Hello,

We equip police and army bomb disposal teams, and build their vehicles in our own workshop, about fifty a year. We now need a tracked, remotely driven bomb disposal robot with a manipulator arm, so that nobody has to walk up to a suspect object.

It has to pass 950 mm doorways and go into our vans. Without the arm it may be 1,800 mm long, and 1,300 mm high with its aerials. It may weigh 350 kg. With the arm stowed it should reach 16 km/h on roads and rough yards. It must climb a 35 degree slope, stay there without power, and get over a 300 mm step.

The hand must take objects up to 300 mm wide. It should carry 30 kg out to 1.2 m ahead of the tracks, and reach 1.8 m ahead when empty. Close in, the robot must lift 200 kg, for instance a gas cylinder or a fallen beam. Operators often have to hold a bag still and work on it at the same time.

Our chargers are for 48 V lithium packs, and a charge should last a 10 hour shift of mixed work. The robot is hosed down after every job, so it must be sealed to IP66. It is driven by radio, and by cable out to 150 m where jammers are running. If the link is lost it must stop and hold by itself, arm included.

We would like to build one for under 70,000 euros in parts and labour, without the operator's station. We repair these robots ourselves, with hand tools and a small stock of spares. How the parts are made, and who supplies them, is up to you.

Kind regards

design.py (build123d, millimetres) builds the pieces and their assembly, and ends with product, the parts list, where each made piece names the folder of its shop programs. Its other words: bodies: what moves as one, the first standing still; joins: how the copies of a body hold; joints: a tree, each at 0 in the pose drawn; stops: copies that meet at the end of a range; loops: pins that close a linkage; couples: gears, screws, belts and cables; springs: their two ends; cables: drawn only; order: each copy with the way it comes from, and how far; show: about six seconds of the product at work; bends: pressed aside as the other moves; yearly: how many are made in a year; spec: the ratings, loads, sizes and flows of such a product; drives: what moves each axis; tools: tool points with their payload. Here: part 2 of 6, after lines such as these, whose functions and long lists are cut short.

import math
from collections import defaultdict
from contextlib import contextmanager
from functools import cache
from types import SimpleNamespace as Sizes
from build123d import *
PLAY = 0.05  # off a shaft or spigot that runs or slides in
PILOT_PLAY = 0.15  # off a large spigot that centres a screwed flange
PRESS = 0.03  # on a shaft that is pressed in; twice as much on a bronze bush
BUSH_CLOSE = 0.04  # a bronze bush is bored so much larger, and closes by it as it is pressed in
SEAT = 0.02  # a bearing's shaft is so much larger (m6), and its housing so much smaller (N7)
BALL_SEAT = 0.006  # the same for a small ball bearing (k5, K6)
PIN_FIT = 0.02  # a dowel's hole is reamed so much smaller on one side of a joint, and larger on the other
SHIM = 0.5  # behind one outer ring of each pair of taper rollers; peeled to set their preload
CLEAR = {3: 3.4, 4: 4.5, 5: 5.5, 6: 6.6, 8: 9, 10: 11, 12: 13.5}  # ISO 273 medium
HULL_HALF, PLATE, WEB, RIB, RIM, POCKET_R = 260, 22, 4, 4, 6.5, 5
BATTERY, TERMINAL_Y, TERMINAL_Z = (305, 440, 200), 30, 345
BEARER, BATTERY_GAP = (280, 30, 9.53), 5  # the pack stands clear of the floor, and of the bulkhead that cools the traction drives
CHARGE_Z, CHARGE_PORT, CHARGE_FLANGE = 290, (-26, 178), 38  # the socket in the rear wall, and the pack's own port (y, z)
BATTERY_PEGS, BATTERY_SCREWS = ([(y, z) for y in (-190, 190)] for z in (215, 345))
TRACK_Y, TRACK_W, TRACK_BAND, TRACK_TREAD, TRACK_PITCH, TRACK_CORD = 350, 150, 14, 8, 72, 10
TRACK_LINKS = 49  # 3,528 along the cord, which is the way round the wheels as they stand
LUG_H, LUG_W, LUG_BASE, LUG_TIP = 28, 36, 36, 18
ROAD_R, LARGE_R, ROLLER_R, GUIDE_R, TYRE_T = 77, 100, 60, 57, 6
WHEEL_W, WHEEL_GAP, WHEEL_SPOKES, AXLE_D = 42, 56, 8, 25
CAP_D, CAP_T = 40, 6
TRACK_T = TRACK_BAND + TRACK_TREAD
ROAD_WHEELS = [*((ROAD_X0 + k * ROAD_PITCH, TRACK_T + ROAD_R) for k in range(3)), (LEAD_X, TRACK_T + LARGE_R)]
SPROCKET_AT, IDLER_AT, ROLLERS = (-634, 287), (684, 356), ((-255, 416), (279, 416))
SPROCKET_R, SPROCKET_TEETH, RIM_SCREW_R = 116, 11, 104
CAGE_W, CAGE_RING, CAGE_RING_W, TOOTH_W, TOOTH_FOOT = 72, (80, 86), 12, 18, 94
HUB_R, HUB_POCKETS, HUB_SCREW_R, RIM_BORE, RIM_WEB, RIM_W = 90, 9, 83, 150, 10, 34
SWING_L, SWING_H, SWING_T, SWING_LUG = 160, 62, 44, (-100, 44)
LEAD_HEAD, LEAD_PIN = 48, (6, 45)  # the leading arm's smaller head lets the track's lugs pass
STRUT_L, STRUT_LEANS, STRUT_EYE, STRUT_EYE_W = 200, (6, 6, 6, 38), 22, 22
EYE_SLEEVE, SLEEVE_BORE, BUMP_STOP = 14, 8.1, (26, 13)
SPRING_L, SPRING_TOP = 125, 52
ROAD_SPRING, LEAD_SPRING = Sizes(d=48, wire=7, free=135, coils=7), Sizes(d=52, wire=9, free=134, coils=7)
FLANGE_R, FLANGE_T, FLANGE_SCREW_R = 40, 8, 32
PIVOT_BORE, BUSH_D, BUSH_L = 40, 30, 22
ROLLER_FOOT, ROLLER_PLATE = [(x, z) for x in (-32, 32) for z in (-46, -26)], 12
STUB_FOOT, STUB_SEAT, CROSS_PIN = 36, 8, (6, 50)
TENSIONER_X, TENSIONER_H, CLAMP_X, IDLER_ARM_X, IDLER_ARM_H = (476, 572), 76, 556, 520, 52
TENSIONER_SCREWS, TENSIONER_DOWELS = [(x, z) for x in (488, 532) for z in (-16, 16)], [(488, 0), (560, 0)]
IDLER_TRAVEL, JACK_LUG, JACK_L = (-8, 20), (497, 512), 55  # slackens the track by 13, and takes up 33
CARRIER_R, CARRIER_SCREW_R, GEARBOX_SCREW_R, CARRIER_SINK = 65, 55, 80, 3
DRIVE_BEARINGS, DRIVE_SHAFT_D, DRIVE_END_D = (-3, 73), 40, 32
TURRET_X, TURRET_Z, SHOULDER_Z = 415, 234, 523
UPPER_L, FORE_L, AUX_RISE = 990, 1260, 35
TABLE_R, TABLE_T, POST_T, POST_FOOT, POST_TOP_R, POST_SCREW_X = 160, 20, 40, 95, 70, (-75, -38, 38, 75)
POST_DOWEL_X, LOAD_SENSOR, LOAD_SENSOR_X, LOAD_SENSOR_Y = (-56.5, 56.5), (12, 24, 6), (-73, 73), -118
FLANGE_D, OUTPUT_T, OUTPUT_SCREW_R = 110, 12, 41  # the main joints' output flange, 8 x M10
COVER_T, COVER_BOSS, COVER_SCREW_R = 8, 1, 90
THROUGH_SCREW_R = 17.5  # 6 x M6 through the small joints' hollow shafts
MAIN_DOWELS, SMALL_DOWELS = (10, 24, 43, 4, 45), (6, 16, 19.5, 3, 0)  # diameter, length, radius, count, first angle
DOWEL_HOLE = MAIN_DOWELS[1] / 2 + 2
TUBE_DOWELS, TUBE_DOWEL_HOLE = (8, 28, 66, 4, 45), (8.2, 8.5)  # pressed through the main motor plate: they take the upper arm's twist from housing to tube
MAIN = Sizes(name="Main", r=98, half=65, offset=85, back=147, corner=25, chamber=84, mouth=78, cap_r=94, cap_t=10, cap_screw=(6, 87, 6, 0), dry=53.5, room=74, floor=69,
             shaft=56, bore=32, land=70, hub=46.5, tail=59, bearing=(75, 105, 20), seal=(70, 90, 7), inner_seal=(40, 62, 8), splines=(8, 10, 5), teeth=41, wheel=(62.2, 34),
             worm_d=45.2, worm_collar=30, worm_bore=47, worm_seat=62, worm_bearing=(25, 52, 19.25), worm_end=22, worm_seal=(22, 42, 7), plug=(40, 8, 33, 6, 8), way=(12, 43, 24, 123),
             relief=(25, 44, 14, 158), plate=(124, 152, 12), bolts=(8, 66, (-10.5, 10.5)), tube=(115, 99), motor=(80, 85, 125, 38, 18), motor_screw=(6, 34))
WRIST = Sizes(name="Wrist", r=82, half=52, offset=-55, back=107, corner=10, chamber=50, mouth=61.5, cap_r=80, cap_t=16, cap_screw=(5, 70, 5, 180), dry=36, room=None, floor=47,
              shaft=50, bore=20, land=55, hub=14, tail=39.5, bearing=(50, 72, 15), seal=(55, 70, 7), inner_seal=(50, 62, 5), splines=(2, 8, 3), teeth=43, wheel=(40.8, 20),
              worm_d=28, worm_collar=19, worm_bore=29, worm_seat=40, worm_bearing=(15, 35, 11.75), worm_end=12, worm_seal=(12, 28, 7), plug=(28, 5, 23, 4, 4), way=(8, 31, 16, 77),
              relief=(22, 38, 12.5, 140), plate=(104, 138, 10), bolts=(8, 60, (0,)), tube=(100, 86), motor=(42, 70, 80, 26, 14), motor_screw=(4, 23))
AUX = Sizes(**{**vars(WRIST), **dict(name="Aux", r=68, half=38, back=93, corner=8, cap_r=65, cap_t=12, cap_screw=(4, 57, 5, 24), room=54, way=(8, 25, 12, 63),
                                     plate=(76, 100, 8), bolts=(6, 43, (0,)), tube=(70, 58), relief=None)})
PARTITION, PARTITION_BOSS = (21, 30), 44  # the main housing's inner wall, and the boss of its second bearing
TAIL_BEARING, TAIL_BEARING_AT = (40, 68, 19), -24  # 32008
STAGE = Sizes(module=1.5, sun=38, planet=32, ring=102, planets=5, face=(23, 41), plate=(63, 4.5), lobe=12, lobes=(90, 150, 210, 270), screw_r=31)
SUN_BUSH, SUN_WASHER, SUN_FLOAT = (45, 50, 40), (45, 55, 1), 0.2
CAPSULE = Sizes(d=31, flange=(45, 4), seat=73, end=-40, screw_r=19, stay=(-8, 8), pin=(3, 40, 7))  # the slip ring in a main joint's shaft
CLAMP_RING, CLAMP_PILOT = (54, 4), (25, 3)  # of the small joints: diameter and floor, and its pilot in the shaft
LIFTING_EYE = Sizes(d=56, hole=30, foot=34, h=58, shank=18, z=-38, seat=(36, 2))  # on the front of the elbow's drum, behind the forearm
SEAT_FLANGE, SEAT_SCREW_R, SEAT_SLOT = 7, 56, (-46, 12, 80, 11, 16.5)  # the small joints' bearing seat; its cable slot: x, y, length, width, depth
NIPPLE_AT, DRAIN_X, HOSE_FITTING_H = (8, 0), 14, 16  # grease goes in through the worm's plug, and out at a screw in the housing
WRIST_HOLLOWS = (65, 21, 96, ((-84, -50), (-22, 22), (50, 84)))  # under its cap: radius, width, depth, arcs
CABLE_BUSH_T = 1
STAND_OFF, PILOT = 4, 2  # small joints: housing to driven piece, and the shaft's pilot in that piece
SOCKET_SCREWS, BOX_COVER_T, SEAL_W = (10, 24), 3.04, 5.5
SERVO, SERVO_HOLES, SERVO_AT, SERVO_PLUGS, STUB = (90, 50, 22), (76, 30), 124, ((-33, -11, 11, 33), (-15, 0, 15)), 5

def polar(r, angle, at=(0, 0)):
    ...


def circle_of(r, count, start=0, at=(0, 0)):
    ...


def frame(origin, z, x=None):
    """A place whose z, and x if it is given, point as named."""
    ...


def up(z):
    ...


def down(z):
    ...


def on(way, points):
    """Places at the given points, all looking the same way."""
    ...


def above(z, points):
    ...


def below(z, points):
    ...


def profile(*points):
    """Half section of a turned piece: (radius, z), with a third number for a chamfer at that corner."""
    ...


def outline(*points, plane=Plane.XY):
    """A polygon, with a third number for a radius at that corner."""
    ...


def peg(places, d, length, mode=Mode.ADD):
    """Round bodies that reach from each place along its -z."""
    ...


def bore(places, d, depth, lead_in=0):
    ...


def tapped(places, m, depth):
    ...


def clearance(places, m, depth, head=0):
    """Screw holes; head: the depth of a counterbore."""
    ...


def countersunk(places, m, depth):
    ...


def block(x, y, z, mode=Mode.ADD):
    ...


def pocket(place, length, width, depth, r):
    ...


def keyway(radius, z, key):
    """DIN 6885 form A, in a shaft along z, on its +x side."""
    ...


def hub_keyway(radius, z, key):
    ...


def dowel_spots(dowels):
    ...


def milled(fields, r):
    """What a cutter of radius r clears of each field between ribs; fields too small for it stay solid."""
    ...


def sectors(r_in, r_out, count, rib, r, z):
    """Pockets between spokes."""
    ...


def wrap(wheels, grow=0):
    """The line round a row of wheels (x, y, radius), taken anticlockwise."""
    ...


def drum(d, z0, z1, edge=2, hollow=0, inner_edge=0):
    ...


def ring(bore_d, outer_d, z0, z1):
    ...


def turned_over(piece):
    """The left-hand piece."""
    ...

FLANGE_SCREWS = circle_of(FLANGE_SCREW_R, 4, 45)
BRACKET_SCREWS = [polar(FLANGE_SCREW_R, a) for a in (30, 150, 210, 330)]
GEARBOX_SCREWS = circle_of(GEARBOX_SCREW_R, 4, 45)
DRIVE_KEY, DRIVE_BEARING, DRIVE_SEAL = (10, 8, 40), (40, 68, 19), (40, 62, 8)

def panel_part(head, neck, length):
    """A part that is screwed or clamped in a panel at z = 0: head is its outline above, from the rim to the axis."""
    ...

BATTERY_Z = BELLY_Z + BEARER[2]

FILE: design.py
@cache
def make_battery():
    """The faces of its four bosses at x = 0, standing on z = 0."""
    def behind(x, points):
        return on((-1, 0, 0), [(-x, y, z - BATTERY_Z) for y, z in points])

    with BuildPart() as pack:
        block((BATTERY_GAP, BATTERY[0]), (-BATTERY[1] / 2, BATTERY[1] / 2), (0, BATTERY[2]))
        fillet(pack.edges().filter_by(Axis.Z), 10)
        peg(behind(0, BATTERY_PEGS + BATTERY_SCREWS), 24, BATTERY_GAP)
        peg(behind(14, [(-TERMINAL_Y, TERMINAL_Z), (TERMINAL_Y, TERMINAL_Z)]), 18, 14 + BATTERY_GAP)
        peg(behind(14, [CHARGE_PORT]), 16, 14 + BATTERY_GAP)
        peg(behind(10, BATTERY_PEGS), 8.5, 10)
        tapped(behind(0, BATTERY_SCREWS), 8, 16)
    return pack.part


# ================================================================ running gear
# z points away from the hull. Pieces on the hull have z = 0 on the side plate, the others in the middle of the track.

REACH = TRACK_Y - HULL_HALF  # side plate to the middle of the track
WHEEL_BEARING, ROLLER_BEARING = (25, 47, 12), (20, 42, 12)  # 6005, 6004
WHEEL_FACE = WHEEL_GAP / 2 + WHEEL_W
CAP_SEAT = WHEEL_FACE - 3
TRACK_WHEELS = [(*SPROCKET_AT, SPROCKET_R), (*ROAD_WHEELS[0], ROAD_R), (*ROAD_WHEELS[3], LARGE_R), (*IDLER_AT, LARGE_R), (*ROLLERS[1], ROLLER_R), (*ROLLERS[0], ROLLER_R)]
SPROCKET_PHASE = 180  # where one lug stands on the sprocket


@cache
def make_track():
    """Steel-corded rubber track 150 x 72 x 49, with guide lugs inside and staggered tread bars."""
    cord, inside, band = (wrap(TRACK_WHEELS, grow) for grow in (TRACK_CORD, 0, TRACK_BAND))
    first = cord.param_at_point(polar(SPROCKET_R + TRACK_CORD, SPROCKET_PHASE, SPROCKET_AT))

    def stations(shift):
        spots = [(first + (k + shift) * TRACK_PITCH / cord.length) % 1 for k in range(TRACK_LINKS)]
        return [Location(cord @ t, (0, 0, math.degrees(math.atan2((cord % t).Y, (cord % t).X)))) for t in spots]

    with BuildPart() as track:
        with BuildSketch():
            add(Face(band, [inside]))
        extrude(amount=TRACK_W / 2, both=True)
        with BuildSketch():
            with Locations(*stations(0)):
                Polygon((-LUG_BASE / 2, 0), (LUG_BASE / 2, 0), (LUG_TIP / 2, LUG_H + TRACK_CORD), (-LUG_TIP / 2, LUG_H + TRACK_CORD), align=None)
        extrude(amount=LUG_W / 2, both=True)
        for shift, way in ((0, 1), (0.5, -1)):
            with BuildSketch(Plane.XY.offset(way * 3)):
                with Locations(*stations(shift)):
                    Polygon((-25, 0), (-19, -TRACK_T), (19, -TRACK_T), (25, 0), align=None)
                add(Face(wrap(TRACK_WHEELS, TRACK_T)), mode=Mode.INTERSECT)
            extrude(amount=TRACK_W / 2 - 3, dir=(0, 0, way))
    return track.part


def wheel(radius):
    rim, z0, hole = radius - TYRE_T, WHEEL_GAP / 2, (AXLE_D + PLAY) / 2
    with BuildPart() as disc:
        revolve(profile((hole, SWING_T / 2), (15.5, SWING_T / 2), (15.5, z0), (rim, z0, 0.5), (rim, WHEEL_FACE, 0.5), (rim - 4, WHEEL_FACE),
                        (rim - 4, CAP_SEAT), (hole, CAP_SEAT, 0.5)), Axis.Z)
        extrude(sectors(22, rim - 4.5, WHEEL_SPOKES, RIB, POCKET_R, CAP_SEAT), amount=z0 + WEB - CAP_SEAT, mode=Mode.SUBTRACT)
    return disc.part


def tyre(radius, width=WHEEL_W):
    with BuildPart() as band:
        revolve(profile((radius - TYRE_T + 0.02, 0), (radius, 0, 2), (radius, width, 2), (radius - TYRE_T + 0.02, width)), Axis.Z)
    return band.part


@cache
def make_road_wheel():
    return wheel(ROAD_R)


@cache
def make_large_wheel():
    return wheel(LARGE_R)


@cache
def make_road_tyre():
    return tyre(ROAD_R)


@cache
def make_large_tyre():
    return tyre(LARGE_R)


@cache
def make_roller_tyre():
    return tyre(ROLLER_R)


@cache
def make_wheel_axle():
    r, end, collar = (AXLE_D + BALL_SEAT) / 2, CAP_SEAT - 0.5, SWING_T / 2 - WHEEL_BEARING[2]
    with BuildPart() as axle:
        revolve(profile((0, -end), (r, -end, 1), (r, -collar), (15, -collar), (15, collar), (r, collar), (r, end, 1), (0, end)), Axis.Z)
        tapped([up(end), down(-end)], 8, 18)
    return axle.part


@cache
def make_hub_cap():
    with BuildPart() as cap:
        revolve(profile((0, 0), (CAP_D / 2, 0), (CAP_D / 2, CAP_T, 1.5), (0, CAP_T)), Axis.Z)
        countersunk([up(CAP_T)], 8, CAP_T)
    return cap.part


def bearing_eye(x):
    """Seats for the two 6005 bearings of a wheel axle."""
    bore(above(SWING_T / 2, [(x, 0)]), 41, SWING_T)
    bore([*above(SWING_T / 2, [(x, 0)]), *below(-SWING_T / 2, [(x, 0)])], WHEEL_BEARING[1] - SEAT, WHEEL_BEARING[2], lead_in=0.5)


SWING_SOCKET = 36


def swing_arm(head, pin):
    """head: the corners round its pivot, from the lower edge to the upper."""
    h, t, (lug_x, lug_y) = SWING_H / 2, SWING_T / 2, SWING_LUG
    with BuildPart() as arm:
        with BuildSketch():
            add(outline((-SWING_L, -h), *head, (lug_x + 24, h, 8), (lug_x + 8, lug_y + 11, 9), (lug_x - 8, lug_y + 11, 9), (lug_x - 24, h, 8), (-SWING_L, h)))
            with Locations((-SWING_L, 0)):
                Circle(h)
        extrude(amount=t, both=True)
        bearing_eye(-SWING_L)
        for y in (-14.5, 14.5):
            pocket(frame((-78, y, t), (0, 0, 1)), 96, 23, 8, 6)
        pocket(frame((-76, -3, -t), (0, 0, -1)), 100, 44, 28, 8)
        bore([down(-t)], AXLE_D - PLAY - PRESS, SWING_SOCKET, lead_in=0.5)
        bore([frame((0, -LEAD_HEAD / 2 if pin is LEAD_PIN else -h, SWING_SOCKET / 2 - t), (0, -1, 0))], pin[0], CROSS_PIN[1] + 1)
        pocket(frame((lug_x, lug_y + 12, 0), (0, 1, 0)), 76, STRUT_EYE_W + 0.4, lug_y + 12 - h + 1, 6)  # the damper's clevis
        countersunk(above(t, [SWING_LUG]), 8, t)
        tapped(below(-t, [SWING_LUG]), 8, t)
    return arm.part


@cache
def make_swing_arm_right():
    h = SWING_H / 2
    return swing_arm([(22, -h, 6), (h + 3, 12 - h, 6), (h + 3, h - 12, 6), (22, h, 6)], CROSS_PIN)


@cache
def make_swing_arm_left():
    return turned_over(make_swing_arm_right())


@cache
def make_lead_arm_right():
    h, head = SWING_H / 2, LEAD_HEAD / 2
    return swing_arm([(-28, -h, 8), (-14, -head, 12), (head, -head, 18), (head, head, 8), (-14, head, 12), (-28, h, 8)], LEAD_PIN)


@cache
def make_lead_arm_left():
    return turned_over(make_lead_arm_right())


PIVOT_END, PIVOT_R, BUSH_FLANGE, BUSH_FLANGE_D, PIVOT_SEAL = REACH - SWING_T / 2, 23, 2, 36, (21, 2)
# Grease fills the housing outboard of the O-ring, runs along a groove through the outer bush, and drives dirt out under the wiper's lip
PIVOT_WIPER, PIVOT_MOUTH, PIVOT_THRUST = (30, 40, 7), PIVOT_END - 0.5, PIVOT_END - 8
O_RING_GROOVE, GREASE_ROOM, GREASE_GROOVE = (3, 5.65), (27, 8), (28, 4, 0.8)
PIVOT_NIPPLE = frame((25, 0, 14), (1, 0, 0))


@cache
def make_pivot_housing():
    seat, wiper, (room, floor) = PIVOT_THRUST - BUSH_FLANGE - 0.1, PIVOT_MOUTH - PIVOT_WIPER[2], GREASE_ROOM
    mouth, recess = PIVOT_WIPER[1] / 2, BUSH_FLANGE_D / 2 + 0.5
    with BuildPart() as housing:
        revolve(profile((BUSH_D / 2, -PLATE, 0.5), ((PIVOT_BORE - PLAY) / 2, -PLATE, 1), ((PIVOT_BORE - PLAY) / 2, 0), (FLANGE_R, 0), (FLANGE_R, FLANGE_T, 1), (25, FLANGE_T),
                        (25, 20), (PIVOT_R, 20), (PIVOT_R, PIVOT_MOUTH, 1), (mouth, PIVOT_MOUTH, 0.5), (mouth, wiper), (recess, wiper), (recess, seat), (BUSH_D / 2, seat, 0.5),
                        (BUSH_D / 2, seat - BUSH_L), (room / 2, seat - BUSH_L), (room / 2, floor), (12.55, floor, 0.5), (12.55, BUSH_L - PLATE), (BUSH_D / 2, BUSH_L - PLATE)), Axis.Z)
        clearance(above(FLANGE_T, FLANGE_SCREWS), 6, FLANGE_T)
        tapped([PIVOT_NIPPLE], 6, 13)
    return housing.part


@cache
def make_pivot_bush():
    r = (AXLE_D + BUSH_CLOSE) / 2
    with BuildPart() as bush:
        revolve(profile((r, -BUSH_L + 1), (BUSH_D / 2 + PRESS, -BUSH_L + 1, 0.5), (BUSH_D / 2 + PRESS, 0), (BUSH_FLANGE_D / 2, 0), (BUSH_FLANGE_D / 2, BUSH_FLANGE), (r, BUSH_FLANGE, 0.5)), Axis.Z)
    return bush.part


@cache
def make_pivot_shaft():
    """Its collar is the wiper's land, and takes the arm's thrust on the bush."""
    r, z0, z1, groove = (AXLE_D - PLAY) / 2, -PLATE - BUSH_FLANGE - 0.1, PIVOT_END + SWING_SOCKET - 0.5, PIVOT_SEAL[0] / 2 + 0.4
    (low, high), land, (length, width, depth) = O_RING_GROOVE, PIVOT_WIPER[0] / 2, GREASE_GROOVE
    with BuildPart() as shaft:
        revolve(profile((0, z0), (r, z0, 1), (r, low), (groove, low), (groove, high), (r, high), (r, PIVOT_THRUST), (land, PIVOT_THRUST, 0.5), (land, PIVOT_END), (r, PIVOT_END),
                        (r, z1, 1), (0, z1)), Axis.Z)
        pocket(frame((r + 1, 0, PIVOT_THRUST - 0.3 - length / 2), (1, 0, 0), (0, 0, 1)), length, width, depth + 1, width / 2)
        tapped([down(z0)], 8, 18)
        bore([frame((0, AXLE_D, PIVOT_END + SWING_SOCKET / 2), (0, 1, 0))], CROSS_PIN[0], 2 * AXLE_D)
    return shaft.part


@cache
def make_guide_wheel():
    """Runs on the front pivot's housing, and keeps the track off it."""
    z0, z1 = 20.2, PIVOT_END - 0.3
    with BuildPart() as disc:
        revolve(profile((PIVOT_R + 0.15, z0, 0.5), (GUIDE_R, z0, 2), (GUIDE_R, z1 - 6, 2), (30, z1 - 6), (30, z1), (PIVOT_R + 0.15, z1, 0.5)), Axis.Z)
    return disc.part


@cache
def make_strut_bracket():
    top, gap = REACH + SWING_T / 2, STRUT_EYE_W / 2 + 0.2
    with BuildPart() as bracket:
        peg([up(FLANGE_T)], 2 * FLANGE_R, FLANGE_T)
        peg([up(0)], 20 - PLAY, 3)
        extrude(outline((-17, -20, 15), (17, -20, 15), (17, 28, 9), (-17, 28, 9)), amount=top, dir=(0, 0, 1))
        block((-20, 20), (-21, 17), (REACH - gap, REACH + gap), Mode.SUBTRACT)
        clearance(above(FLANGE_T, BRACKET_SCREWS), 6, FLANGE_T)
        countersunk([up(top)], 8, top - REACH)
        tapped([up(REACH - gap)], 8, 18)
    return bracket.part


DAMPER_END, DAMPER_STROKE = 134, 34


@cache
def make_damper_body():
    """Coil-over damper 200 between eyes, with a piggyback reservoir; it hangs along -z from its eye, whose pin lies along y."""
    with BuildPart() as body:
        revolve(profile((0, -24), (17, -24, 4), (17, 6 - SPRING_TOP), (25, 6 - SPRING_TOP), (25, -SPRING_TOP), (14, -SPRING_TOP), (14, -DAMPER_END), (6.05, -DAMPER_END),
                        (6.05, 5 - DAMPER_END), (11, 5 - DAMPER_END), (11, 11 - DAMPER_END + DAMPER_STROKE), (0, 11 - DAMPER_END + DAMPER_STROKE)), Axis.Z)
        peg([frame((0, STRUT_EYE_W / 2, 0), (0, 1, 0))], STRUT_EYE, STRUT_EYE_W)
        block((-7, 7), (-9, 9), (-26, 0))
        block((0, 46), (-9, 9), (-46, -30))
        peg(above(-26, [(46, 0)]), 30, 92)
        bore([frame((0, STRUT_EYE_W / 2, 0), (0, 1, 0))], EYE_SLEEVE, STRUT_EYE_W)
    return body.part


@cache
def make_damper_knob():
    with BuildPart() as knob:
        peg(above(-16, [(46, 0)]), 20, 10)
    return knob.part


@cache
def make_damper_rod():
    seat = -SPRING_TOP - SPRING_L
    with BuildPart() as rod:
        revolve(profile((0, 11 - DAMPER_END), (10.9, 11 - DAMPER_END), (10.9, 5 - DAMPER_END), (6, 5 - DAMPER_END), (6, seat - 5), (9, seat - 5), (9, -STRUT_L), (0, -STRUT_L)), Axis.Z)
        peg([frame((0, STRUT_EYE_W / 2, -STRUT_L), (0, 1, 0))], STRUT_EYE, STRUT_EYE_W)
        bore([frame((0, STRUT_EYE_W / 2, -STRUT_L), (0, 1, 0))], EYE_SLEEVE, STRUT_EYE_W)
    return rod.part


@cache
def make_spring_seat():
    """Slotted, to go onto the rod from the side."""
    seat = -SPRING_TOP - SPRING_L
    with BuildPart() as plate:
        revolve(profile((6.05, seat), (24, seat), (24, seat - 5, 2), (6.05, seat - 5)), Axis.Z)
        block((-6.05, 6.05), (0, 25), (seat - 5, seat), Mode.SUBTRACT)
    return plate.part


@cache
def make_strut_spring():
    return ring(ROAD_SPRING.d - 2 * ROAD_SPRING.wire, ROAD_SPRING.d, 0, SPRING_L)


@cache
def make_lead_spring():
    """The two leading springs alone carry the robot and 30 kg on half their stroke. Their wire is 54SiCr6, shot-peened and pre-set."""
    return ring(LEAD_SPRING.d - 2 * LEAD_SPRING.wire, LEAD_SPRING.d, 0, SPRING_L)


@cache
def make_bump_stop():
    """On the rod, inside the spring: it cushions the end of the stroke."""
    seat = -SPRING_TOP - SPRING_L
    return drum(BUMP_STOP[0], seat, seat + BUMP_STOP[1], 1.5, 12)


@cache
def make_eye_sleeve():
    """The screw clamps it between the cheeks of a clevis, and the damper's lined eye turns on it."""
    half = STRUT_EYE_W / 2 + 0.2
    return drum(EYE_SLEEVE - PLAY, -half, half, 0.3, SLEEVE_BORE)


@cache
def make_lifting_boss():
    with BuildPart() as boss:
        revolve(profile((0, -3), (10 - PLAY / 2, -3, 0.5), (10 - PLAY / 2, 0), (FLANGE_R, 0), (FLANGE_R, FLANGE_T + 4, 1), (21, FLANGE_T + 4), (21, 44, 2), (0, 44)), Axis.Z)
        tapped([up(44)], 12, 24)
        clearance(above(FLANGE_T + 4, FLANGE_SCREWS), 6, FLANGE_T + 4)
        bore(above(FLANGE_T + 4, [polar(FLANGE_SCREW_R, a) for a in range(15, 360, 30) if a % 45]), 9, 8)
    return boss.part


@cache
def make_roller_bracket():
    with BuildPart() as bracket:
        extrude(outline((-40, -55, 6), (40, -55, 6), (40, -14, 12), (16, 26, 18), (-16, 26, 18), (-40, -14, 12)), amount=ROLLER_PLATE, dir=(0, 0, 1))
        bore([up(ROLLER_PLATE)], STUB_FOOT, ROLLER_PLATE - STUB_SEAT, lead_in=0.5)
        countersunk([down(0)], 10, ROLLER_PLATE)
        clearance(above(ROLLER_PLATE, ROLLER_FOOT), 6, ROLLER_PLATE, head=6)
    return bracket.part


ROLLER_SEAT = CAP_SEAT - 1
ROLLER_SPAN = ROLLER_SEAT - ROLLER_BEARING[2]  # from the middle to each bearing
# The cap clamps both inner rings and their spacer on the stub's shoulder; the spool's shoulders stand back, so that no clamping force passes the balls
ROLLER_FLOAT, STUB_FIT, STUB_RELIEF = 0.1, 0.02, 19


@cache
def make_roller_stub():
    """The inner rings stand still, and slide on (g6)."""
    r, shoulder, end = (ROLLER_BEARING[0] - STUB_FIT) / 2, REACH - ROLLER_SEAT, REACH + ROLLER_SEAT - 0.5
    foot, near, far = (STUB_FOOT - PLAY) / 2, REACH - ROLLER_SPAN + 6, REACH + ROLLER_SPAN - 6
    with BuildPart() as stub:
        revolve(profile((0, STUB_SEAT), (foot, STUB_SEAT, 0.5), (foot, ROLLER_PLATE + 4, 1), (13, ROLLER_PLATE + 4), (13, shoulder), (r, shoulder), (r, near), (STUB_RELIEF / 2, near),
                        (STUB_RELIEF / 2, far), (r, far, 0.3), (r, end, 1), (0, end)), Axis.Z)
        tapped([down(STUB_SEAT)], 10, 20)
        tapped([up(end)], 8, 18)
    return stub.part


@cache
def make_roller_spacer():
    """Between the inner rings; its band keeps it in the spool's middle until the stub is in."""
    r, band = ROLLER_BEARING[0] / 2 + 0.25, 17.5
    half = [(band, 8, 0.5), (13, 8), (13, ROLLER_SPAN, 0.3), (r, ROLLER_SPAN, 0.5)]
    with BuildPart() as spacer:
        revolve(profile(*half, *[(p[0], -p[1], *p[2:]) for p in reversed(half)]), Axis.Z)
    return spacer.part


@cache
def make_roller():
    """A spool on two 6004 bearings; the track's lugs pass through its waist."""
    rim, z0, seat, r = ROLLER_R - TYRE_T, WHEEL_GAP / 2, ROLLER_SPAN - ROLLER_FLOAT, (ROLLER_BEARING[1] - SEAT) / 2
    half = [(27, z0), (rim, z0, 0.5), (rim, WHEEL_FACE, 0.5), (rim - 4, WHEEL_FACE), (rim - 4, ROLLER_SEAT), (r, ROLLER_SEAT, 0.5), (r, seat), (18, seat)]
    with BuildPart() as spool:
        revolve(profile(*half, *[(p[0], -p[1], *p[2:]) for p in reversed(half)]), Axis.Z)
        for s in (-1, 1):
            extrude(sectors(25, rim - 4.5, WHEEL_SPOKES, RIB, POCKET_R, s * ROLLER_SEAT), amount=s * (z0 + WEB - ROLLER_SEAT), mode=Mode.SUBTRACT)
    return spool.part


@cache
def make_roller_cap():
    with BuildPart() as cap:
        revolve(profile((0, 0), (13, 0), (13, 1), (CAP_D / 2, 1), (CAP_D / 2, CAP_T + 1, 1.5), (0, CAP_T + 1)), Axis.Z)
        countersunk([up(CAP_T + 1)], 8, CAP_T + 1)
    return cap.part


@cache
def make_tensioner_bracket():
    (x0, x1), (lug0, lug1), h = TENSIONER_X, JACK_LUG, TENSIONER_H / 2
    with BuildPart() as bracket:
        extrude(outline((x0, -h, 8), (x1, -h, 8), (x1, h, 8), (x0, h, 8)), amount=PIVOT_END + 10, dir=(0, 0, 1))
        block((x0 - 1, x1 + 1), (-IDLER_ARM_H / 2 - 0.05, IDLER_ARM_H / 2 + 0.05), (PIVOT_END, PIVOT_END + 10), Mode.SUBTRACT)  # the arm's guide
        extrude(outline((lug0, -12, 2), (lug1, -12, 2), (lug1, 12, 2), (lug0, 12, 2), plane=Plane.XY.offset(PIVOT_END)), amount=REACH + 12 - PIVOT_END, dir=(0, 0, 1))
        clearance(above(PIVOT_END, TENSIONER_SCREWS), 8, PIVOT_END, head=PIVOT_END - 32)
        tapped(above(PIVOT_END, [(CLAMP_X, 0)]), 12, 26)
        tapped(on((-1, 0, 0), [(lug0, 0, REACH)]), 10, lug1 - lug0)
        bore(below(0, TENSIONER_DOWELS), MAIN_DOWELS[0] + PIN_FIT, DOWEL_HOLE)
    return bracket.part


@cache
def make_idler_arm():
    """The idler's axis at the origin."""
    h, x0 = IDLER_ARM_H / 2, IDLER_ARM_X - IDLER_AT[0]
    with BuildPart() as arm:
        with BuildSketch():
            add(outline((x0, -h, 5), (-70, -h, 20), (0, -SWING_H / 2), (0, SWING_H / 2), (-70, h, 20), (x0, h, 5)))
            Circle(SWING_H / 2 + 0.01)
        extrude(amount=SWING_T / 2, both=True)
        bearing_eye(0)
        pocket(frame((CLAMP_X - IDLER_AT[0] - sum(IDLER_TRAVEL) / 2, 0, SWING_T / 2), (0, 0, 1)), IDLER_TRAVEL[1] - IDLER_TRAVEL[0] + 12, CLEAR[12], SWING_T, CLEAR[12] / 2)
        pocket(frame((-60, 0, SWING_T / 2), (0, 0, 1)), 56, 34, 30, 8)
    return arm.part


@cache
def make_clamp_washer():
    return ring(13, 37, 0, 3)


CARRIER_END, HUB_FOOT = 104, 18


@cache
def make_shaft_carrier():
    seat, r, flange = DRIVE_BEARINGS[1] + DRIVE_BEARING[2] + SHIM, (DRIVE_BEARING[1] - SEAT) / 2, CARRIER_R - PILOT_PLAY / 2
    with BuildPart() as carrier:
        revolve(profile((r, -CARRIER_SINK, 0.5), (flange, -CARRIER_SINK, 0.5), (flange, 9, 1), (42, 9), (42, CARRIER_END, 1), (31, CARRIER_END, 0.5),
                        (31, CARRIER_END - DRIVE_SEAL[2]), (29, CARRIER_END - DRIVE_SEAL[2]), (29, seat), (r, seat)), Axis.Z)
        clearance(above(9, circle_of(CARRIER_SCREW_R, 6)), 6, 9 + CARRIER_SINK)
    return carrier.part


DRIVE_KEYS = (-PLATE - 20, REACH + HUB_FOOT + 24)


@cache
def make_drive_shaft():
    inner, outer = DRIVE_BEARINGS[0] + DRIVE_BEARING[2], DRIVE_BEARINGS[1]
    z0, z1, r, end = -PLATE - 42, REACH + CAP_SEAT - 0.5, (DRIVE_SHAFT_D + SEAT) / 2, (DRIVE_END_D - PLAY) / 2
    with BuildPart() as shaft:
        revolve(profile((0, z0), (end, z0, 1), (end, -8), (r, -8, 1), (r, inner), (24, inner), (24, outer), (r, outer), (r, REACH + HUB_FOOT, 1), (end, REACH + HUB_FOOT), (end, z1, 1), (0, z1)), Axis.Z)
        for z in DRIVE_KEYS:
            keyway(DRIVE_END_D / 2, z, DRIVE_KEY)
        tapped([up(z1)], 8, 18)
    return shaft.part


RIM_SEAT = CAGE_W / 2 + RIM_WEB
HUB_SCREWS = circle_of(HUB_SCREW_R, HUB_POCKETS, 180 / HUB_POCKETS)

@cache
def make_sprocket_hub():
    with BuildSketch(Plane.XY.offset(WHEEL_FACE)) as fields:
        add(sectors(46, HUB_R - 4, HUB_POCKETS, 6, 6, 0))
        with Locations(*HUB_SCREWS):
            Circle(8, mode=Mode.SUBTRACT)
    with BuildPart() as hub:
        revolve(profile((DRIVE_END_D / 2, HUB_FOOT, 0.5), (30, HUB_FOOT, 1), (30, RIM_SEAT - 4), ((RIM_BORE - PILOT_PLAY) / 2, RIM_SEAT - 4, 0.5), ((RIM_BORE - PILOT_PLAY) / 2, RIM_SEAT), (HUB_R, RIM_SEAT),
                        (HUB_R, WHEEL_FACE, 1), (36, WHEEL_FACE), (33, CAP_SEAT), (DRIVE_END_D / 2, CAP_SEAT, 0.5)), Axis.Z)
        extrude(milled(fields.sketch, POCKET_R), amount=12, dir=(0, 0, -1), mode=Mode.SUBTRACT)
        clearance(above(WHEEL_FACE, HUB_SCREWS), 6, WHEEL_FACE - RIM_SEAT, head=8)
        hub_keyway(DRIVE_END_D / 2, (HUB_FOOT, CAP_SEAT), DRIVE_KEY)
    return hub.part


RIM_SCREWS = circle_of(RIM_SCREW_R, SPROCKET_TEETH, 180 / SPROCKET_TEETH)


@cache
def make_sprocket_rim():
    z0 = CAGE_W / 2
    with BuildPart() as rim:
        revolve(profile((RIM_BORE / 2, z0), (SPROCKET_R, z0, 1), (SPROCKET_R, z0 + RIM_W, 1), (SPROCKET_R - 4, z0 + RIM_W), (SPROCKET_R - 4, RIM_SEAT), (RIM_BORE / 2, RIM_SEAT, 0.5)), Axis.Z)
        clearance(above(RIM_SEAT, RIM_SCREWS), 6, RIM_WEB)
        tapped(above(RIM_SEAT, HUB_SCREWS), 6, RIM_WEB)
    return rim.part


@cache
def make_sprocket_cage():
    """A crown: its teeth stand between the track's lugs, and mud and stones fall through between them and out by the inner rim's bore."""
    inner, outer = CAGE_RING
    with BuildPart() as cage:
        with BuildSketch() as star:
            Circle(outer)
            with PolarLocations((inner - TOOTH_W + SPROCKET_R) / 2, SPROCKET_TEETH, 180 / SPROCKET_TEETH):
                SlotOverall(SPROCKET_R - inner + TOOTH_W, TOOTH_W)
            fillet([v for v in star.vertices() if abs(math.hypot(v.X, v.Y) - outer) < 0.01 and abs(v.Y) > 0.01], 7)
            Circle(inner, mode=Mode.SUBTRACT)
        extrude(amount=CAGE_W / 2, both=True)
        bore([down(-CAGE_W / 2)], 2 * TOOTH_FOOT, CAGE_W - CAGE_RING_W)
        tapped([*above(CAGE_W / 2, RIM_SCREWS), *below(-CAGE_W / 2, RIM_SCREWS)], 6, 13)
    return cage.part


# The traction drive stands inside the drive plate: its face at z = 0, the motor toward -z

@cache
def make_traction_gearbox():
    with BuildPart() as case:
        revolve(profile((22.1, 0.1), (20, 0.1), (20, 8), (30 - PLAY / 2, 8, 0.5), (30 - PLAY / 2, 0), (90, 0), (90, -18), (66, -18), (66, -72), (0, -72), (0, -46.1), (22.1, -46.1)), Axis.Z)
        tapped(above(0, GEARBOX_SCREWS), 8, 18)
    return case.part


@cache
def make_traction_output():
    with BuildPart() as sleeve:
        revolve(profile((DRIVE_END_D / 2, 0), (22, 0), (22, -46), (0, -46), (0, -43), (DRIVE_END_D / 2, -43)), Axis.Z)
        hub_keyway(DRIVE_END_D / 2, (-43, 0), DRIVE_KEY)
    return sleeve.part


@cache
def make_traction_motor():
    return drum(180, -192, -72, 8)


@cache
def make_traction_brake():
    """The two hold the loaded robot on 45 degrees."""
    return drum(130, -220, -192)


@cache
def make_traction_encoder():
    return drum(58, -233, -220)


# ================================================================ worm joints
# Turret, shoulder and elbow share the main size. The tube and the motor in it stand on the housing's +y face.

def by_size(build):
    """Builds a piece once for each size."""
    done = {}

    def piece(size, *more):
        key = (id(size), *more)
        if key not in done:
            done[key] = build(size, *more)
        return done[key]
    return piece


def side_of(j):
    return math.copysign(1, j.offset)


def bolt_spots(j):
    """The tube flange's screws, about the worm's axis."""
    return [polar(j.bolts[1], a + turn) for a in range(45, 360, 90) for turn in j.bolts[2]]


def cap_spots(j):
    return circle_of(*j.cap_screw[1:])


def plug_spots(j):
    return circle_of(j.plug[2], j.plug[4], 180 / j.plug[4])


def spline_places(j):
    return [Rot(0, 0, k * 360 / j.splines[0]) for k in range(j.splines[0])]


def way_spot(j):
    """Where the cables pass the motor, about the worm's axis, looking along the tube."""
    return -side_of(j) * j.way[0], j.way[1]


def along(j, y=0):
    """The worm's and the tube's frame in a joint: z along the tube."""
    return Pos(j.offset, y, 0) * Rot(-90, 0, 0)


def seat_end(j):
    return j.hub + j.bearing[2]


def motor_face(j):
    return j.r + j.plate[2] + PILOT


def output_face(j):
    return j.half + COVER_T + 2 + OUTPUT_T if j is MAIN else j.half + STAND_OFF


def drain_place(j):
    return frame((side_of(j) * DRAIN_X, -j.r, 0), (0, -1, 0))


SEAT_SPOTS = [polar(SEAT_SCREW_R, angle) for angle in (-128, -36, 36, 128)]
LOBE_SPOTS = [polar(MAIN.chamber, angle) for angle in STAGE.lobes]
TAIL_SEAT = TAIL_BEARING_AT - TAIL_BEARING[2] - SHIM


@by_size
def worm_housing(j):
    s, w = side_of(j), j.worm_bearing
    with BuildPart() as housing:
        with BuildSketch():
            Circle(j.r)
            with Locations((s * j.back / 2, 0)):
                Rectangle(j.back, 2 * j.r)
        extrude(amount=j.half, both=True)
        fillet(housing.edges().filter_by(Axis.Y).group_by(Axis.X)[-1 if s > 0 else 0], j.corner)
        if j is MAIN:
            bore([up(j.half)], 2 * j.chamber, j.half + PARTITION[0], lead_in=1)
            bore(above(j.half, LOBE_SPOTS), STAGE.lobe, j.half - STAGE.face[0])
            revolve(profile((0, -j.half), (j.mouth - 0.5, -j.half), (j.mouth - 0.5, -PARTITION[1]), (PARTITION_BOSS, -PARTITION[1]), (PARTITION_BOSS, -j.dry), (0, -j.dry)), Axis.Z, mode=Mode.SUBTRACT)
            bore([down(-j.half)], 2 * j.mouth, 6, lead_in=1)
            bore([up(-PARTITION[0])], TAIL_BEARING[1] - SEAT, -TAIL_SEAT - PARTITION[0], lead_in=0.5)
            bore([down(-j.dry)], j.inner_seal[1] - 3, j.dry)
            bore([down(-j.dry)], *j.inner_seal[1:], lead_in=0.5)
            tapped(above(j.half, circle_of(COVER_SCREW_R, 12, 15)), 6, 15)
        else:  # the output wall is part of the housing
            bore([down(-j.half)], 2 * j.chamber, j.half + j.hub)
            bore([down(-j.half)], 2 * j.mouth, j.half - j.dry + SEAT_FLANGE)
            tapped(below(SEAT_FLANGE - j.dry, SEAT_SPOTS), 4, 10)
            bore([down(j.hub)], j.bearing[1] - SEAT, j.bearing[2])
            bore([up(j.half)], j.bearing[1] - 8, j.half)
            bore([up(j.half)], j.seal[1], j.seal[2], lead_in=0.5)
        if j is not AUX:
            tapped(below(-j.half, cap_spots(j)), j.cap_screw[0], j.cap_screw[0] + 7)
        tapped([drain_place(j)], 6, 13)
        bore([drain_place(j)], 4.5, j.r - j.chamber + 6)
        top, bottom = along(j, j.r), along(j, -j.r) * Rot(180, 0, 0)
        bore([top], j.worm_bore, 2 * j.r)
        bore([top], w[1] - SEAT, j.r - j.worm_seat, lead_in=0.5)
        bore([bottom], w[1] - SEAT, j.r - j.worm_seat)
        bore([bottom], 2 * j.plug[0] + 0.4, j.plug[1])
        tapped([bottom * Pos(x, y, -j.plug[1]) for x, y in plug_spots(j)], j.plug[3], 2 * j.plug[3] + 2)
        tapped([top * Pos(x, y) for x, y in bolt_spots(j)], j.bolts[0], 11 if j is AUX else 18)
        if j is MAIN:  # the one beside the ring gear goes through
            tapped([top * Pos(*polar(j.bolts[1], 225 + j.bolts[2][0]))], j.bolts[0], 26)
            bore([top * Pos(x, y) for x, y in dowel_spots(TUBE_DOWELS)], *TUBE_DOWEL_HOLE)
        bore([top * Pos(*way_spot(j))], *j.way[2:])
        if j.relief:  # lightens the back, under the motor plate
            d, x, y, depth = j.relief
            bore([top * Pos(s * x, k * y) for k in (-1, 1)], d, depth)
        if j is WRIST:
            r, width, depth, arcs = WRIST_HOLLOWS
            with BuildSketch(Plane.XY.offset(-j.half)):
                for start, end in arcs:
                    SlotArc(Edge.make_three_point_arc(*[polar(r, angle) for angle in (start, (start + end) / 2, end)]), width)
            extrude(amount=depth, mode=Mode.SUBTRACT)
    return housing.part


LIFTING_EYE_SEAT = frame((LIFTING_EYE.seat[1] - MAIN.r, 0, LIFTING_EYE.z), (-1, 0, 0), (0, 0, 1))


@cache
def make_elbow_housing():
    with BuildPart() as housing:
        add(worm_housing(MAIN))
        bore([LIFTING_EYE_SEAT * Pos(0, 0, LIFTING_EYE.seat[1])], *LIFTING_EYE.seat)
        tapped([LIFTING_EYE_SEAT], 12, LIFTING_EYE.shank + 3)
    return housing.part


@cache
def make_lifting_eye():
    e = LIFTING_EYE
    with BuildPart() as eye:
        add(panel_part([(e.foot / 2, 0), (e.foot / 2, 14, 3), (0, 14)], 12, e.shank))
        with Locations(frame((0, 0, e.h - e.d / 2), (1, 0, 0))):
            Torus((e.d + e.hole) / 4, (e.d - e.hole) / 4)
    return eye.part


@cache
def make_output_cover():
    """Holds the output bearing and its seal, and keeps the ring gear on its seat."""
    j, z1 = MAIN, MAIN.half + COVER_T
    seat, pilot, seal = (j.bearing[1] - SEAT) / 2, j.chamber - PLAY / 2, j.seal[1] / 2
    with BuildPart() as cover:
        revolve(profile((seat, j.hub, 0.5), (pilot, j.hub, 0.5), (pilot, j.half), (j.r, j.half), (j.r, z1, 1),
                        (seal + 5, z1), (seal + 5, z1 + COVER_BOSS), (seal, z1 + COVER_BOSS, 0.5), (seal, seat_end(j)), (seat, seat_end(j))), Axis.Z)
        extrude(sectors(j.bearing[1] / 2 + 7, j.chamber - 4, 6, 6, POCKET_R, j.hub), amount=j.half - j.hub - 2, mode=Mode.SUBTRACT)
        countersunk(above(z1, circle_of(COVER_SCREW_R, 12, 15)), 6, COVER_T)
    return cover.part


AUX_SHAFT_AT = (-AUX_RISE, 0)  # in the wrist joint


@by_size
def joint_cap(j):
    """Closes the dry room, and carries the encoder's head."""
    z0, z1, pilot = -j.half - j.cap_t, PILOT - j.half if j.room else -j.floor, j.mouth - PILOT_PLAY / 2
    hollow = [(j.room, z1), (j.room, -j.floor)] if j.room else []
    with BuildPart() as cap:
        revolve(profile((0, z0), (j.cap_r, z0, 1.5), (j.cap_r, -j.half), (pilot, -j.half), (pilot, z1, 0.5), *hollow, (0, -j.floor)), Axis.Z)
        countersunk(below(z0, cap_spots(j)), j.cap_screw[0], z1 - z0)
        if j is MAIN:  # for the pin that keeps the slip ring's stator from turning
            bore(above(-j.floor, [CAPSULE.stay]), CAPSULE.pin[0] + 0.1, 4.5)
        if j is WRIST:  # the auxiliary joint's shaft is screwed on here
            bore(below(z0, [AUX_SHAFT_AT]), AUX.land, PILOT, lead_in=0.5)
            bore(below(z0, [AUX_SHAFT_AT]), 14, j.cap_t + j.half - j.floor)
            tapped(below(z0 + PILOT, circle_of(THROUGH_SCREW_R, 6, 30, AUX_SHAFT_AT)), 6, 10)
            bore(below(z0 + PILOT, circle_of(*SMALL_DOWELS[2:], AUX_SHAFT_AT)), SMALL_DOWELS[0] + PIN_FIT, 9)
    return cap.part


@cache
def make_small_bearing_seat():
    """Shuts a small joint's gear chamber and holds its second bearing; a slot leads the cables to the housing's way."""
    j, (x, y, length, width, depth) = WRIST, SEAT_SLOT
    seat, pilot, flange, seal = (j.bearing[1] - SEAT) / 2, j.chamber - PLAY / 2, j.mouth - PILOT_PLAY, j.inner_seal[1] / 2
    with BuildPart() as wall:
        revolve(profile((seal, -j.dry, 0.5), (flange, -j.dry), (flange, SEAT_FLANGE - j.dry, 0.5), (pilot, SEAT_FLANGE - j.dry), (pilot, -j.hub - 1, 0.5),
                        (seat, -j.hub - 1, 0.5), (seat, -seat_end(j) - SHIM), (seal, -seat_end(j) - SHIM)), Axis.Z)
        pocket(frame((x, y, -j.dry), (0, 0, -1), (0, 1, 0)), length, width, depth, width / 2)
        countersunk(below(-j.dry, SEAT_SPOTS), 4, SEAT_FLANGE)
        tapped(below(-j.dry, cap_spots(AUX)), AUX.cap_screw[0], SEAT_FLANGE)
    return wall.part


THROUGH_SPOTS = circle_of(THROUGH_SCREW_R, 6, 30)
CARRIER_SPOTS, CAPSULE_SPOTS = circle_of(STAGE.screw_r, MAIN.splines[0]), circle_of(CAPSULE.screw_r, 3, 30)
SPLINES_FROM = STAGE.face[1] + 0.5 + SUN_WASHER[2]
OUTPUT_SPOTS = [polar(OUTPUT_SCREW_R, angle + aside) for angle in range(45, 360, 90) for aside in (-20, 20)]


def spline_slots(j, z0, z1):
    """Straight-sided, open toward the cap."""
    _, width, depth = j.splines
    for turn in spline_places(j):
        pocket(turn * frame((j.shaft / 2 + 1, 0, (z0 + z1) / 2), (1, 0, 0), (0, 0, 1)), z1 - z0 + width + 1, width, depth + 1, width / 2)


def spline_teeth(j, z0, z1):
    _, width, depth = j.splines
    with Locations(*[turn * Pos(j.shaft / 2 - depth + 0.3, 0, z0) for turn in spline_places(j)]):
        Box(depth + 1, width - PLAY, z1 - z0, align=(Align.MIN, Align.CENTER, Align.MIN))


MAIN_SPLINES = SPLINES_FROM, seat_end(MAIN) - MAIN.splines[1] / 2 - 0.7


@cache
def make_main_joint_shaft():
    j, face, flange, recess = MAIN, output_face(MAIN), (FLANGE_D - PILOT_PLAY) / 2, CAPSULE.flange[0] / 2 + 0.5
    tail, seat, journal, splined = (TAIL_BEARING[0] - PLAY) / 2, (TAIL_BEARING[0] + SEAT) / 2, (SUN_BUSH[0] - PLAY) / 2, (j.shaft - SEAT) / 2
    with BuildPart() as shaft:
        revolve(profile((j.bore / 2, -j.tail, 1), (tail, -j.tail, 1), (tail, TAIL_SEAT - 1), (seat, TAIL_SEAT), (seat, TAIL_BEARING_AT), (journal, TAIL_BEARING_AT, 0.3), (journal, SPLINES_FROM),
                        (splined, SPLINES_FROM, 0.5), (splined, seat_end(j)), (j.land / 2, seat_end(j), 0.5), (j.land / 2, face - OUTPUT_T), (flange, face - OUTPUT_T, 0.5), (flange, face, 1),
                        (recess, face, 0.5), (recess, CAPSULE.seat), (j.bore / 2, CAPSULE.seat, 0.5)), Axis.Z)
        tapped(above(face, OUTPUT_SPOTS), 10, OUTPUT_T)
        bore(above(face, dowel_spots(MAIN_DOWELS)), MAIN_DOWELS[0] - PIN_FIT, OUTPUT_T)
        countersunk(above(face, CARRIER_SPOTS), 4, face - seat_end(j))
        tapped(above(CAPSULE.seat, CAPSULE_SPOTS), 3, 7)
        spline_slots(j, *MAIN_SPLINES)
    return shaft.part


@by_size
def joint_shaft(j):
    z0, r, end, land, pilot = -seat_end(j), (j.shaft + SEAT) / 2, output_face(j) + PILOT, (j.land - PLAY) / 2, CLAMP_PILOT[0] / 2
    floor = z0 + CLAMP_PILOT[1] + 0.5
    with BuildPart() as shaft:
        revolve(profile((j.bore / 2, floor), (pilot, floor), (pilot, z0, 0.3), (r, z0, 1), (r, seat_end(j)), (land, seat_end(j)), (land, end, 1), (j.bore / 2, end, 1)), Axis.Z)
        clearance(above(end, THROUGH_SPOTS), 6, end - z0)
        bore(above(end, dowel_spots(SMALL_DOWELS)), SMALL_DOWELS[0] - PIN_FIT, SMALL_DOWELS[1] / 2)
        spline_slots(j, z0, j.hub)
    return shaft.part


@cache
def make_small_clamp_ring():
    """Centred in the shaft's end, it keeps the inner rings and the wheel on; the inner seal runs on it, and it carries the encoder's ring."""
    j, (d, floor), pilot = WRIST, CLAMP_RING, (CLAMP_PILOT[0] - PLAY) / 2
    land, z1, top = j.inner_seal[0] / 2, -seat_end(j), CLAMP_PILOT[1] - seat_end(j)
    with BuildPart() as clamp:
        revolve(profile((j.bore / 2, top, 0.5), (pilot, top, 0.3), (pilot, z1), (d / 2, z1), (d / 2, z1 - 1.5), (land, z1 - 1.5), (land, -j.tail, 0.5), (j.bore / 2, -j.tail, 1)), Axis.Z)
        clearance(below(-j.tail, THROUGH_SPOTS), 6, j.tail + z1, head=j.tail + z1 - floor)
    return clamp.part


@by_size
def motor_plate(j):
    """Along the tube, its underside at z = 0: holds the upper worm bearing, the worm's seal, the gearhead and the tube."""
    flats, d, t = j.plate
    w = j.worm_bearing
    with BuildPart() as plate:
        with BuildSketch():
            Circle(d / 2)
            Rectangle(flats, flats, mode=Mode.INTERSECT)
        extrude(amount=t)
        peg([up(t + PILOT)], j.tube[1] - 0.2, PILOT)
        peg([up(0)], w[1] - PILOT_PLAY, j.r - j.worm_seat - w[2])
        bore([up(t + PILOT)], j.worm_seal[1], 60, lead_in=0.5)
        clearance(above(t, bolt_spots(j)), j.bolts[0], t)
        if j is MAIN:
            bore(above(t, dowel_spots(TUBE_DOWELS)), TUBE_DOWELS[0] - PIN_FIT, t)
        countersunk(below(0, circle_of(j.motor_screw[1], 4, 45)), j.motor_screw[0], t + PILOT)
        bore(above(t + PILOT, [way_spot(j)]), j.way[2] + 2 * CABLE_BUSH_T * (j is AUX), t + PILOT)
    return plate.part


@cache
def make_cable_bush():
    """Lines the cable way in the thinnest motor plate; housing and tube shut it in."""
    return ring(AUX.way[2], AUX.way[2] + 2 * CABLE_BUSH_T - 0.1, 0, AUX.plate[2] - 0.1)


@by_size
def worm_plug(j):
    """Closes the worm's bore and holds its lower bearing; its outer face at z = 0."""
    r, t, _, m, _ = j.plug
    w = j.worm_bearing
    end = j.worm_seat + w[2] + SHIM - j.r
    with BuildPart() as plug:
        revolve(profile((0, 0), (r, 0, 0.5), (r, -t), ((w[1] - PILOT_PLAY) / 2, -t), ((w[1] - PILOT_PLAY) / 2, end, 0.5), (w[1] / 2 - 4, end), (w[1] / 2 - 4, end + 3), (0, end + 3)), Axis.Z)
        countersunk(above(0, plug_spots(j)), m, t)
        tapped(above(0, [NIPPLE_AT]), 6, 8.5)
        bore(above(0, [NIPPLE_AT]), 3.5, -end)
    return plug.part


# The bought gear sets. A worm wheel is drawn at the depth to which its worm reaches, and the planetary stage at its pitch circles

@cache
def make_small_worm_wheel():
    j = WRIST
    (r, width), hub, b = j.wheel, j.shaft / 2 + 3.4, j.shaft / 2
    with BuildPart() as gear:
        revolve(profile((b, -j.hub), (hub, -j.hub), (hub, -width / 2), (r, -width / 2, 1.5), (r, width / 2, 1.5), (hub, width / 2), (hub, j.hub), (b, j.hub)), Axis.Z)
        spline_teeth(j, -j.hub, j.hub)
    return gear.part


def pitch_r(teeth):
    return STAGE.module * teeth / 2


SUN_BUSH_AT = TAIL_BEARING_AT + SUN_FLOAT


@cache
def make_main_worm_wheel():
    """A bronze rim on a steel hub, whose end is the sun."""
    (r, width), b, sun = MAIN.wheel, SUN_BUSH[1] / 2, pitch_r(STAGE.sun) - 0.2
    hub, rim, w, shoulder, end = b + 6, r - 9, width / 2, SUN_BUSH_AT + SUN_BUSH[2], SPLINES_FROM - SUN_WASHER[2] - SUN_FLOAT
    with BuildPart() as gear:
        revolve(profile((b, -w - 3, 0.5), (hub, -w - 3), (hub, -6), (rim, -6), (rim, -w), (r, -w, 1.5), (r, w, 1.5), (rim, w), (rim, 6), (hub, 6), (hub, w), (sun, w + 3), (sun, end, 0.5),
                        (b - 2, end), (b - 2, shoulder), (b, shoulder)), Axis.Z)
    return gear.part


@cache
def make_sun_bush():
    """Wheel and sun turn on the shaft in it; its end takes the wheel's thrust on the tail bearing's inner ring."""
    r, outside = (SUN_BUSH[0] + BUSH_CLOSE) / 2, SUN_BUSH[1] / 2 + PRESS
    with BuildPart() as bush:
        revolve(profile((r, 0), (outside, 0, 0.6), (outside, SUN_BUSH[2], 0.5), (r, SUN_BUSH[2], 0.5)), Axis.Z)
    return bush.part


@cache
def make_sun_washer():
    """DIN 988."""
    return ring(*SUN_WASHER[:2], SPLINES_FROM - SUN_WASHER[2], SPLINES_FROM)


@cache
def make_planet_carrier():
    """With its planets; the output bearing sits on its hub."""
    j, (r, t), z0, z1 = MAIN, STAGE.plate, STAGE.face[0] - 0.5, STAGE.face[1] + 0.5
    b, hub = j.shaft / 2, (j.bearing[0] + SEAT) / 2
    with BuildPart() as carrier:
        revolve(profile((b, z1), (r, z1), (r, z1 + t), (hub + 4.5, z1 + t), (hub + 4.5, j.hub), (hub, j.hub), (hub, seat_end(j), 0.5), (b, seat_end(j), 0.5)), Axis.Z)
        peg(above(z1, circle_of(pitch_r(STAGE.sun + STAGE.planet), STAGE.planets)), 2 * pitch_r(STAGE.planet) - 0.4, z1 - z0)
        add(ring(2 * pitch_r(STAGE.sun) + 6, 2 * r, z0 - t, z0))
        spline_teeth(j, *MAIN_SPLINES)
        tapped(above(seat_end(j), CARRIER_SPOTS), 4, 12)
    return carrier.part


@cache
def make_ring_gear():
    z0, z1 = STAGE.face[0], MAIN.hub - 0.1
    with BuildPart() as gear:
        add(drum(2 * MAIN.chamber - PLAY, z0, z1, 0.5, 2 * pitch_r(STAGE.ring) + 0.4))
        peg(above(z1, LOBE_SPOTS), STAGE.lobe - PLAY, z1 - z0)
    return gear.part


@cache
def make_capsule_rotor():
    """Its flange is screwed into the shaft, and the stator turns on its spindle."""
    c = CAPSULE
    with BuildPart() as rotor:
        revolve(profile((0, c.end + 12), (10, c.end + 12), (10, c.seat - 8), (6, c.seat - 8), (6, c.seat - 3), ((MAIN.bore - PLAY) / 2, c.seat - 3, 0.5), ((MAIN.bore - PLAY) / 2, c.seat),
                        (c.flange[0] / 2, c.seat), (c.flange[0] / 2, c.seat + c.flange[1]), (0, c.seat + c.flange[1])), Axis.Z)
        clearance(above(c.seat + c.flange[1], CAPSULE_SPOTS), 3, c.flange[1])
    return rotor.part


@cache
def make_capsule_stator():
    c = CAPSULE
    with BuildPart() as stator:
        revolve(profile((0, c.end), (c.d / 2, c.end, 1), (c.d / 2, c.seat - 3.05), (6.03, c.seat - 3.05), (6.03, c.seat - 7.95), (10.1, c.seat - 7.95), (10.1, c.end + 11.9), (0, c.end + 11.9)), Axis.Z)
        bore(below(c.end, [c.stay]), *c.pin[::2])
    return stator.part


def coupling_flat(d, z0, z1):
    block((0.35 * d, d), (-d, d), (z0, z1), Mode.SUBTRACT)


@by_size
def worm(j):
    """Its collars lie under the thread's root, so that they pass the wheel's teeth."""
    d, width = j.worm_bearing[0] + SEAT, j.worm_bearing[2]
    seat, thread, collar, end = j.worm_seat, j.worm_seat * 0.65, j.worm_collar / 2, motor_face(j) + 1.5 * j.worm_end
    with BuildPart() as shaft:
        revolve(profile((0, -seat - width), (d / 2, -seat - width, 1), (d / 2, -seat), (collar, -seat), (collar, -thread), (j.worm_d / 2, -thread, 1), (j.worm_d / 2, thread, 1),
                        (collar, thread), (collar, seat), (d / 2, seat), (d / 2, seat + width, 0.5), (j.worm_end / 2, seat + width), (j.worm_end / 2, end, 1), (0, end)), Axis.Z)
        coupling_flat(j.worm_end, motor_face(j) - 2, end)
    return shaft.part


def output_sleeve(d, length):
    """A gearhead's hollow output, with a flat in its bore; it reaches from z = 0 into the gearhead."""
    with BuildPart() as sleeve:
        peg([down(0)], d, length)
        coupling_flat(d, 0, length)
        socket = sleeve.part
        peg([down(0)], 1.5 * d, length + 3)
        add(socket, mode=Mode.SUBTRACT)
    return sleeve.part


@by_size
def gearhead_output(j):
    return output_sleeve(j.worm_end, 1.5 * j.worm_end + 1)


@by_size
def gearhead(j):
    d, length = j.motor[:2]
    m, r = j.motor_screw
    with BuildPart() as case:
        add(drum(d, 0, length, 1))
        with BuildSketch():
            Circle(r + m)
            Rectangle(d - 1, d - 1, mode=Mode.INTERSECT)
        extrude(amount=2.5 * m)
        peg([up(0)], j.worm_seal[1] - PLAY, 2)
        bore([down(-2)], j.worm_end + 1, 2)
        bore([down(-0.1)], 1.5 * j.worm_end + 0.2, 1.5 * j.worm_end + 4.2)
        tapped(below(0, circle_of(r, 4, 45)), m, 2.5 * m)
    return case.part


@by_size
def motor_stage(j, stage):
    """1: the brushless motor, 2: its spring brake, 3: its encoder."""
    z0 = sum(j.motor[1:stage + 1])
    with BuildPart() as body:
        add(drum(j.motor[0] * (1, 0.9, 0.6)[stage - 1], z0, z0 + j.motor[stage + 1], 1.5))
        if stage == 3:
            peg([up(sum(j.motor[1:]) + STUB)], 14, STUB)  # socket
    return body.part


MOTOR_PLUG = (30, 15, 8)  # the turret motor's angled plug: reach, height over the socket, height of its tail


@cache
def make_motor_plug():
    """In the gearmotor's frame, with its tail along -x. The battery passes it with 7 to spare."""
    (reach, height, tail), z = MOTOR_PLUG, sum(MAIN.motor[1:]) + STUB
    with BuildPart() as plug:
        add(drum(20, z - STUB, z + height, 1))
        peg([frame((-reach, 0, z + tail), (-1, 0, 0))], 12, reach)
        bore([down(z - STUB)], 14, STUB)
    return plug.part


@by_size
def encoder_ring(j):
    return ring(j.inner_seal[0] + 0.04, j.inner_seal[0] + 8, -j.tail, -j.dry - 0.5)


@by_size
def encoder_head(j):
    """It reads the ring's face, from the side away from the worm."""
    r = j.inner_seal[0] / 2
    with BuildPart() as head:
        block((-side_of(j) * (r - 2.5), -side_of(j) * (r + 3.5)), (-7, 7), (-j.floor, -j.tail - 0.5))
    return head.part


@cache
def make_grease_nipple():
    """DIN 3405, flush type."""
    return panel_part([(4, 0), (4, 3), (2.5, 3), (0, 1.5)], 6, 6)


@cache
def make_hose_fitting():
    """Push-in, for a 6 mm grease hose."""
    with BuildPart() as fitting:
        add(panel_part([(5.5, 0), (5.5, HOSE_FITTING_H, 1), (0, HOSE_FITTING_H)], 6, 6))
        with BuildSketch():
            RegularPolygon(6, 6, major_radius=False)
        extrude(amount=6)
        bore([up(HOSE_FITTING_H)], 3, HOSE_FITTING_H + 6)
    return fitting.part


# ================================================================ turret

TABLE_Z = TURRET_Z + output_face(MAIN)
POST_Y = output_face(MAIN)
POST_H = SHOULDER_Z - TABLE_Z - TABLE_T
FLANGE_PILOT, CABLE_WAY, POST_COVER_SCREWS = 3, 16, [(x, y) for x in (-68, -24, 24, 68) for y in (-150, -80)]
TABLE_COVER_R, TABLE_COVER_SCREWS = 62, [*(polar(55, angle) for angle in (0, 180, 270)), (-16, 75), (16, 75)]
SENSOR_POCKET, SENSOR_GROOVE = (16, 36, 18), (6, 5)  # the pockets' floors lie in the plane that sideways bending doesn't strain


@cache
def make_turntable():
    """The seat of the turret's flange at z = 0."""
    with BuildPart() as table:
        revolve(profile((MAIN.bore / 2, 0), (FLANGE_D / 2, 0), (FLANGE_D / 2, -FLANGE_PILOT, 0.5), (TABLE_R, -FLANGE_PILOT, 1), (TABLE_R, TABLE_T, 2), (MAIN.bore / 2, TABLE_T)), Axis.Z)
        clearance(above(TABLE_T, OUTPUT_SPOTS), 10, TABLE_T, head=10.5)
        bore(above(TABLE_T, dowel_spots(MAIN_DOWELS)), MAIN_DOWELS[0] + PIN_FIT, TABLE_T)
        clearance(below(-FLANGE_PILOT, [(x, POST_Y + POST_T / 2) for x in POST_SCREW_X]), 10, TABLE_T + FLANGE_PILOT, head=10.5 + FLANGE_PILOT)
        bore(above(TABLE_T, [(x, POST_Y + POST_T / 2) for x in POST_DOWEL_X]), MAIN_DOWELS[0] - PIN_FIT, DOWEL_HOLE)
        pocket(frame((0, (POST_Y + POST_T) / 2 - 2, TABLE_T), (0, 0, 1), (0, 1, 0)), POST_Y + POST_T, CABLE_WAY, 15, CABLE_WAY / 2)
        for x, y in ((-105, -10), (105, -10)):
            pocket(frame((x, y, TABLE_T), (0, 0, 1)), 60, 110, 16, 20)
        pocket(frame((0, -105, TABLE_T), (0, 0, 1)), 130, 56, 16, 20)
        tapped(above(TABLE_T, TABLE_COVER_SCREWS), 4, 9)
    return table.part


@cache
def make_table_cover():
    """Closes the cable way and the screws' pockets in the turntable, and butts against the post."""
    with BuildPart() as cover:
        with BuildSketch():
            Circle(TABLE_COVER_R)
            Rectangle(48, POST_Y, align=(Align.CENTER, Align.MIN))
        extrude(amount=BOX_COVER_T)
        countersunk(above(BOX_COVER_T, TABLE_COVER_SCREWS), 4, BOX_COVER_T)
    return cover.part
